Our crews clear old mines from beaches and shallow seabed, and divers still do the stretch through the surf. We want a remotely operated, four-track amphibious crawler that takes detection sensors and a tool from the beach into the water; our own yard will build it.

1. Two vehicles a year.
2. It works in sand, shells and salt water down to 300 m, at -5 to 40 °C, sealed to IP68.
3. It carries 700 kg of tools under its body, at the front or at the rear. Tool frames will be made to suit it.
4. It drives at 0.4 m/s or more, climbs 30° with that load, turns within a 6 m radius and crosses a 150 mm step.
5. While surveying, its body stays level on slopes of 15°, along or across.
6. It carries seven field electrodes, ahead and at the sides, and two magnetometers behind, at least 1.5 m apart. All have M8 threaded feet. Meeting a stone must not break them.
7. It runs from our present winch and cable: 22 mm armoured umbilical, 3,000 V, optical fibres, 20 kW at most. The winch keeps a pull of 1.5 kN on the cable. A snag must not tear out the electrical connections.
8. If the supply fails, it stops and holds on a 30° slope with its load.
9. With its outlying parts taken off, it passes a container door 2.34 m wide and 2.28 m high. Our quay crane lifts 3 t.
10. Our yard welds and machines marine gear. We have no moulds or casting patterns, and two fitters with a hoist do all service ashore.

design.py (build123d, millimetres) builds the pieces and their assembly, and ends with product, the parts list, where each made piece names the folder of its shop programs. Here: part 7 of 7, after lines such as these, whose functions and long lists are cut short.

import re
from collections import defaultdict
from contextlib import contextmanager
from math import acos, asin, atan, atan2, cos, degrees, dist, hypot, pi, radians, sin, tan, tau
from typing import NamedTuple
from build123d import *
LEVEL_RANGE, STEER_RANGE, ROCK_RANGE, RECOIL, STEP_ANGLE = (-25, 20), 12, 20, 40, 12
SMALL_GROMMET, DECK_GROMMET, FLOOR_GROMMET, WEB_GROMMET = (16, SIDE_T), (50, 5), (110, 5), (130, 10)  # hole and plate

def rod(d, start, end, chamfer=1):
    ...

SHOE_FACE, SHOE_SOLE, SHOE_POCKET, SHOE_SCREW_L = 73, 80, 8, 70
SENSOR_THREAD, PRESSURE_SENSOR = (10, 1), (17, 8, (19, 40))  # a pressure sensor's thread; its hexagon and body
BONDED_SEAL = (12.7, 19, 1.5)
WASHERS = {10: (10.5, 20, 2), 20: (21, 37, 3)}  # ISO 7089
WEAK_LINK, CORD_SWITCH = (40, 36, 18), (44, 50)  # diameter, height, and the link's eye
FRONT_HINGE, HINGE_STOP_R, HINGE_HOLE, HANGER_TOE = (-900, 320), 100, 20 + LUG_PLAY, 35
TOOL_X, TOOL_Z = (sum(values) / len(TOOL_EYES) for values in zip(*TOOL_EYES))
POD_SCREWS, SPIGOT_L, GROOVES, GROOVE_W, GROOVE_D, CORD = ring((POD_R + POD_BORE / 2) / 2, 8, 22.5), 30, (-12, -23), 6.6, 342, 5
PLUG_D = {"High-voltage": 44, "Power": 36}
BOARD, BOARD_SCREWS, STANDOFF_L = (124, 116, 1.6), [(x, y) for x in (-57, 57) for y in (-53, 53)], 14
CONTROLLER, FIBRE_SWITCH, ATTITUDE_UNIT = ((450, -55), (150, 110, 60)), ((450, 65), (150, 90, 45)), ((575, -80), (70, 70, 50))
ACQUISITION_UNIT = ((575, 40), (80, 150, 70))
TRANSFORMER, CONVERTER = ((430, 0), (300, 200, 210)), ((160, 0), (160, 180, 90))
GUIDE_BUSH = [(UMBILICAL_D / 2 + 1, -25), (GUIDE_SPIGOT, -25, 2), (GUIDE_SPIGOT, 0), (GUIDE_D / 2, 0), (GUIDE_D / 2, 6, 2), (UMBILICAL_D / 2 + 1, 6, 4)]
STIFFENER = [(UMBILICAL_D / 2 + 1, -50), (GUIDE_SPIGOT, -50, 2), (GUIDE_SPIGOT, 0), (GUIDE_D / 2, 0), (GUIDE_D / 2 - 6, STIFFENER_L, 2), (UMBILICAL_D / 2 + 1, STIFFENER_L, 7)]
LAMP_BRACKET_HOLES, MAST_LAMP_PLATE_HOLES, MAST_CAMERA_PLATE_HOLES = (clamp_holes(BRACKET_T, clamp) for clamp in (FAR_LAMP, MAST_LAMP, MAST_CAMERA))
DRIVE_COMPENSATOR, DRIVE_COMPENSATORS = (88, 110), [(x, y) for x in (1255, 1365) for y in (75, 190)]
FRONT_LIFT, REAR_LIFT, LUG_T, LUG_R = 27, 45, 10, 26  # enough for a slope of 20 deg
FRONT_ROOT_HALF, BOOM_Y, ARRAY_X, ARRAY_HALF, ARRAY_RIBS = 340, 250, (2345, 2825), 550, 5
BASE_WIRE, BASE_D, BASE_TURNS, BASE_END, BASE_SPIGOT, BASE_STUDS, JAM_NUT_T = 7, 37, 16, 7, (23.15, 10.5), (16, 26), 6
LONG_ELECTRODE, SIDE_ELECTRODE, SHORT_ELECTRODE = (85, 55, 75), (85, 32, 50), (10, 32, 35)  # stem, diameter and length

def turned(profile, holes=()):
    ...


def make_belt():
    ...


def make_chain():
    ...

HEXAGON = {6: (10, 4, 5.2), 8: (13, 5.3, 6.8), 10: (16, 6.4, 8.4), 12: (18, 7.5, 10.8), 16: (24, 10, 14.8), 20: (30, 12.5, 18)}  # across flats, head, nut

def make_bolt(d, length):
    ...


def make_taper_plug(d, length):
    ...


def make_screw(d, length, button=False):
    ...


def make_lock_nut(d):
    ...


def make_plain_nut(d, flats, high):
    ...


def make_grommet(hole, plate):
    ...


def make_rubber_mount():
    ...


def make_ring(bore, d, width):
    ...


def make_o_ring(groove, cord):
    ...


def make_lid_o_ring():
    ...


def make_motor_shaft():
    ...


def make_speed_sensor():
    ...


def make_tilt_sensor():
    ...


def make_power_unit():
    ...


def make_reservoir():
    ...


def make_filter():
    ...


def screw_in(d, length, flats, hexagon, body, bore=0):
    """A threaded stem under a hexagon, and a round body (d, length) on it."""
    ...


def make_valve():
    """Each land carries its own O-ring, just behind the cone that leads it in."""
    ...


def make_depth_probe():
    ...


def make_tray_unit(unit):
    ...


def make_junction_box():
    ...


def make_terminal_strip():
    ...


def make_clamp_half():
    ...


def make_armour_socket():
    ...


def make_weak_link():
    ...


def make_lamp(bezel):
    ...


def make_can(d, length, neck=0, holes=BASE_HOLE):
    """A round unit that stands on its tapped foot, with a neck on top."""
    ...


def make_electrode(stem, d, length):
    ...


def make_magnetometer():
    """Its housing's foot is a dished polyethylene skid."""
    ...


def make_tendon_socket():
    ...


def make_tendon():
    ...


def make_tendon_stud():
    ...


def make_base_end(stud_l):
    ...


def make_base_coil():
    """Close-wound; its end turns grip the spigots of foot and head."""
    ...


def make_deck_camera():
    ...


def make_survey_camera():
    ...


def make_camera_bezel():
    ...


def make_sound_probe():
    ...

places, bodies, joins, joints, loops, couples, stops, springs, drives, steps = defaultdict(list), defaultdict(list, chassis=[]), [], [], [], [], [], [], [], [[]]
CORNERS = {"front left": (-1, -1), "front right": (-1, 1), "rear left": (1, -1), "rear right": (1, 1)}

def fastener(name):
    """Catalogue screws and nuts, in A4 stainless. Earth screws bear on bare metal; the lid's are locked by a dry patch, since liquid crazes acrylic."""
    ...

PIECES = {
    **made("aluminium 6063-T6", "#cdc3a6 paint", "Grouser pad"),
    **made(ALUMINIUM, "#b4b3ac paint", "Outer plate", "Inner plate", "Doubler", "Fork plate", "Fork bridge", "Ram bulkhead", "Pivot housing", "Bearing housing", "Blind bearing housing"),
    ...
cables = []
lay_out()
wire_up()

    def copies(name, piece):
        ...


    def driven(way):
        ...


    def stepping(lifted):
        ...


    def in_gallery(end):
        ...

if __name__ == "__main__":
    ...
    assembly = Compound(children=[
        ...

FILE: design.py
        *copies("Motor shaft", make_motor_shaft()),  # Motor shaft
        *copies("Chain", make_chain()),  # Chain
        *copies("Fill plug", screw_in(26, 9, 32, 8, None)),  # Fill plug
        *copies("Taper plug M12", make_taper_plug(12, 10)),  # Taper plug M12
        *copies("Taper plug M8", make_taper_plug(8, 8)),  # Taper plug M8
        *copies("Sealing nut", make_plain_nut(12, 19, 10)),  # Sealing nut
        *copies("Bonded seal", make_ring(*BONDED_SEAL)),  # Bonded seal
        *copies("Oil fitting", screw_in(12, 12, 14, 6, (11, 16), 5)),  # Oil fitting
        *copies("Tilt sensor", make_tilt_sensor()),  # Tilt sensor
        *copies("Pressure sensor", screw_in(SENSOR_THREAD[0], 8, *PRESSURE_SENSOR)),  # Pressure sensor
        *copies("Speed sensor", make_speed_sensor()),  # Speed sensor
        *copies("Belt", make_belt()),  # Belt
        *copies("Thread-locked pad screw", make_screw(8, 20, button=True)),  # Thread-locked pad screw
        *copies("Junction box", make_junction_box()),  # Junction box
        *copies("Power unit", make_power_unit()),  # Power unit
        *copies("Rubber mount", make_rubber_mount()),  # Rubber mount
        *copies("Reservoir", make_reservoir()),  # Reservoir
        *copies("Oil filter", make_filter()),  # Oil filter
        *copies("Valve", make_valve()),  # Valve
        *copies("Port fitting", screw_in(12, 12, 17, 8, (15, 22), 7)),  # Port fitting
        *copies("Port plug", screw_in(20, 14, 27, 10, None)),  # Port plug
        *copies("Gallery fitting", screw_in(20, 14, 27, 10, (22, 28), 12)),  # Gallery fitting
        *copies("Deck grommet", make_grommet(*DECK_GROMMET)),  # Deck grommet
        *copies("Altimeter", screw_in(10, 16, 17, 10, (85, 55))),  # Altimeter
        *copies("Large compensator", make_can(100, 140)),  # Large compensator
        *copies("Small compensator", make_can(88, 100, 105)),  # Small compensator
        *copies("Drive compensator", make_can(*DRIVE_COMPENSATOR)),  # Drive compensator
        *copies("Pinger", make_can(44, 175)),  # Pinger
        *copies("Survey camera", make_survey_camera()),  # Survey camera
        *copies("Survey camera bezel", make_camera_bezel()),  # Survey camera bezel
        *copies("Beacon", make_can(92, 45)),  # Beacon
        *copies("Deck camera", make_deck_camera()),  # Deck camera
        *copies("Cap O-ring", make_o_ring(GROOVE_D, CORD)),  # Cap O-ring
        *copies("Lid O-ring", make_lid_o_ring()),  # Lid O-ring
        *copies("High-voltage connector", screw_in(26, 20, 36, 10, (PLUG_D["High-voltage"], 55))),  # High-voltage connector
        *copies("Coil connector", screw_in(26, 20, 36, 10, (40, 55))),  # Coil connector
        *copies("Fibre connector", screw_in(20, 20, 27, 10, (26, 40))),  # Fibre connector
        *copies("Power connector", screw_in(20, 20, 27, 10, (PLUG_D["Power"], 55))),  # Power connector
        *copies("Signal connector", screw_in(20, 20, 27, 10, (22, 40))),  # Signal connector
        *copies("Vent valve", screw_in(20, 20, 27, 10, (22, 8))),  # Vent valve
        *copies("Transformer", make_tray_unit(TRANSFORMER)),  # Transformer
        *copies("Converter", make_tray_unit(CONVERTER)),  # Converter
        *copies("Controller", make_tray_unit(CONTROLLER)),  # Controller
        *copies("Fibre switch", make_tray_unit(FIBRE_SWITCH)),  # Fibre switch
        *copies("Attitude unit", make_tray_unit(ATTITUDE_UNIT)),  # Attitude unit
        *copies("Acquisition unit", make_tray_unit(ACQUISITION_UNIT)),  # Acquisition unit
        *copies("Stand-off", make_ring(3, 4.2, STANDOFF_L)),  # Stand-off
        *copies("Depth probe", make_depth_probe()),  # Depth probe
        *copies("Tendon socket", make_tendon_socket()),  # Tendon socket
        *copies("Tendon", make_tendon()),  # Tendon
        *copies("Tendon stud", make_tendon_stud()),  # Tendon stud
        *copies("Whisker base foot", make_base_end(BASE_STUDS[0])),  # Whisker base foot
        *copies("Whisker base coil", make_base_coil()),  # Whisker base coil
        *copies("Whisker base head", make_base_end(BASE_STUDS[1])),  # Whisker base head
        *copies("Jam nut M12", make_plain_nut(12, HEXAGON[12][0], JAM_NUT_T)),  # Jam nut M12
        *copies("Side electrode", make_electrode(*SIDE_ELECTRODE)),  # Side electrode
        *copies("Short electrode", make_electrode(*SHORT_ELECTRODE)),  # Short electrode
        *copies("Terminal strip", make_terminal_strip()),  # Terminal strip
        *copies("Penetrator", screw_in(20, 18, 32, 10, (30, 45))),  # Penetrator
        *copies("Oil valve", screw_in(12, 12, 17, 8, (14, 14))),  # Oil valve
        *copies("Armour socket", make_armour_socket()),  # Armour socket
        *copies("Weak link", make_weak_link()),  # Weak link
        *copies("Pull-cord switch", make_can(*CORD_SWITCH)),  # Pull-cord switch
        *copies("Clamp half", make_clamp_half()),  # Clamp half
        *copies("Guide bush", turned(GUIDE_BUSH)),  # Guide bush
        *copies("Bend stiffener", turned(STIFFENER)),  # Bend stiffener
        *copies("Lamp", make_lamp(70)),  # Lamp
        *copies("Camera", make_lamp(64)),  # Camera
        *copies("Sonar", make_lamp(76)),  # Sonar
        *copies("Long electrode", make_electrode(*LONG_ELECTRODE)),  # Long electrode
        *copies("Magnetometer", make_magnetometer()),  # Magnetometer
        *copies("Sound probe", make_sound_probe()),  # Sound probe
        *copies("Washer M20", make_ring(*WASHERS[20])),  # Washer M20
        *copies("Lock nut M20", make_lock_nut(20)),  # Lock nut M20
        *copies("Thread-locked bolt M16x35", make_bolt(16, 35)),  # Thread-locked bolt M16x35
        *copies("Lock nut M16", make_lock_nut(16)),  # Lock nut M16
        *copies("Thread-locked bolt M10x30", make_bolt(10, 30)),  # Thread-locked bolt M10x30
        *copies("Thread-locked bolt M12x50", make_bolt(12, 50)),  # Thread-locked bolt M12x50
        *copies("Thread-locked bolt M12x80", make_bolt(12, 80)),  # Thread-locked bolt M12x80
        *copies("Thread-locked bolt M10x35", make_bolt(10, 35)),  # Thread-locked bolt M10x35
        *copies("Thread-locked bolt M10x45", make_bolt(10, 45)),  # Thread-locked bolt M10x45
        *copies("Thread-locked bolt M12x45", make_bolt(12, 45)),  # Thread-locked bolt M12x45
        *copies("Thread-locked bolt M12x30", make_bolt(12, 30)),  # Thread-locked bolt M12x30
        *copies("Set screw M12x70", turned(rod(12, -SHOE_SCREW_L, 0))),  # Set screw M12x70
        *copies("Thread-locked screw M6x30", make_screw(6, 30)),  # Thread-locked screw M6x30
        *copies("Thread-locked screw M6x35", make_screw(6, 35)),  # Thread-locked screw M6x35
        *copies("Thread-locked screw M6x75", make_screw(6, 75)),  # Thread-locked screw M6x75
        *copies("Thread-locked screw M6x90", make_screw(6, 90)),  # Thread-locked screw M6x90
        *copies("Thread-locked screw M8x65", make_screw(8, 65)),  # Thread-locked screw M8x65
        *copies("Thread-locked bolt M10x110", make_bolt(10, 110)),  # Thread-locked bolt M10x110
        *copies("Washer M10", make_ring(*WASHERS[10])),  # Washer M10
        *copies("Thread-locked bolt M10x25", make_bolt(10, 25)),  # Thread-locked bolt M10x25
        *copies("Thread-locked screw M8x90", make_screw(8, 90)),  # Thread-locked screw M8x90
        *copies("Earth bolt M8x20", make_bolt(8, 20)),  # Earth bolt M8x20
        *copies("Lock nut M8", make_lock_nut(8)),  # Lock nut M8
        *copies("Thread-locked bolt M12x20", make_bolt(12, 20)),  # Thread-locked bolt M12x20
        *copies("Thread-locked bolt M12x100", make_bolt(12, 100)),  # Thread-locked bolt M12x100
        *copies("Thread-locked bolt M8x20", make_bolt(8, 20)),  # Thread-locked bolt M8x20
        *copies("Thread-locked bolt M8x25", make_bolt(8, 25)),  # Thread-locked bolt M8x25
        *copies("Set screw M8x16", turned(rod(8, -16, 0))),  # Set screw M8x16
        *copies("Bolt M8x25", make_bolt(8, 25)),  # Bolt M8x25
        *copies("Bolt M8x20", make_bolt(8, 20)),  # Bolt M8x20
        *copies("Bolt M12x140", make_bolt(12, 140)),  # Bolt M12x140
        *copies("Lock nut M12", make_lock_nut(12)),  # Lock nut M12
        *copies("Bolt M12x160", make_bolt(12, 160)),  # Bolt M12x160
        *copies("Thread-locked screw M6x40", make_screw(6, 40)),  # Thread-locked screw M6x40
        *copies("Earth screw M6x10", make_screw(6, 10)),  # Earth screw M6x10
        *copies("Thread-locked screw M6x16", make_screw(6, 16)),  # Thread-locked screw M6x16
        *copies("Thread-locked screw M6x45", make_screw(6, 45)),  # Thread-locked screw M6x45
        *copies("Lock nut M10", make_lock_nut(10)),  # Lock nut M10
        *copies("Screw M3x8", make_screw(3, 8)),  # Screw M3x8
        *copies("Thread-locked bolt M10x20", make_bolt(10, 20)),  # Thread-locked bolt M10x20
        *copies("Thread-locked bolt M8x45", make_bolt(8, 45)),  # Thread-locked bolt M8x45
        *copies("Thread-locked bolt M10x40", make_bolt(10, 40)),  # Thread-locked bolt M10x40
        *copies("Bolt M12x150", make_bolt(12, 150)),  # Bolt M12x150
        *copies("Screw M6x20", make_screw(6, 20)),  # Screw M6x20
        *copies("Thread-locked bolt M8x60", make_bolt(8, 60)),  # Thread-locked bolt M8x60
        *copies("Bolt M12x110", make_bolt(12, 110)),  # Bolt M12x110
        *copies("Thread-locked bolt M16x25", make_bolt(16, 25)),  # Thread-locked bolt M16x25
        *copies("Thread-locked bolt M8x40", make_bolt(8, 40)),  # Thread-locked bolt M8x40
        *copies("Thread-locked bolt M8x55", make_bolt(8, 55)),  # Thread-locked bolt M8x55
    ])

    product = {
        "name": "Four-track amphibious mine countermeasure crawler robot",
        "yearly": 2,
        "pieces": {name: PIECES.get(name) or fastener(name) for name in places},
        # Each joint has its whole range alone. The wishbones' heels keep the two tracks of a side apart, and the controller stops the cylinders just short of them.
        # From the level, steer and tilt sensors it also keeps tracks that are raised, rocked and steered at once off the chassis.
        "bodies": bodies, "joins": joins, "joints": joints, "loops": loops, "couples": couples, "stops": stops, "springs": springs, "drives": drives, "order": steps[0],
        "rolls": {"along": [-1, 0, 0], "wheels": []},
        "cables": cables,
        "tolerances": {"together": [["Sprocket", "Drive shaft"], ["Knuckle", "Stub axle"], ["Chain case", "Outer plate"]]},  # the dowel holes of each pair are reamed with the two put together
        "tools": [{"on": "Array rib-3", "at": [FRONT_HINGE[0] - sum(ARRAY_X) / 2, 0, FRONT_HINGE[1]], "payload_kg": 5}, {"on": "Inner chassis plate-1", "at": [-TOOL_X, 0, TOOL_Z], "payload_kg": 700}],
        "carries": [{"on": ["Inner chassis plate-1", "Inner chassis plate-2"], "newtons": 6900}],
        "show": [{"move": driven(700), "seconds": 1.1, "steady": True},
                 {"move": {**driven(1300), **{f"{corner} steer": -end * STEER_RANGE for corner, (end, _) in CORNERS.items()}}, "seconds": 1.2},
                 {"move": {**driven(1700), **{f"{corner} steer": 0 for corner in CORNERS}}, "seconds": 0.9},
                 {"move": {**driven(2200), **stepping(-1)}, "seconds": 1.1},
                 {"move": {**driven(2700), **stepping(1)}, "seconds": 1.1},
                 {"move": {**stepping(0), "front outrigger": FRONT_LIFT, "rear outrigger": REAR_LIFT}, "seconds": 1}],
        "spec": {"grams": 2200000, "depth_m": 300, "volts": 3000, "watts": 20000, "ip": 68, "use": "vehicle, outdoor, wet", "celsius": [-5, 40],
                 "flows": [{"of": "oil", "bar": 200, "in": in_gallery(-1), "out": in_gallery(1), "bore": 4}]},
    }
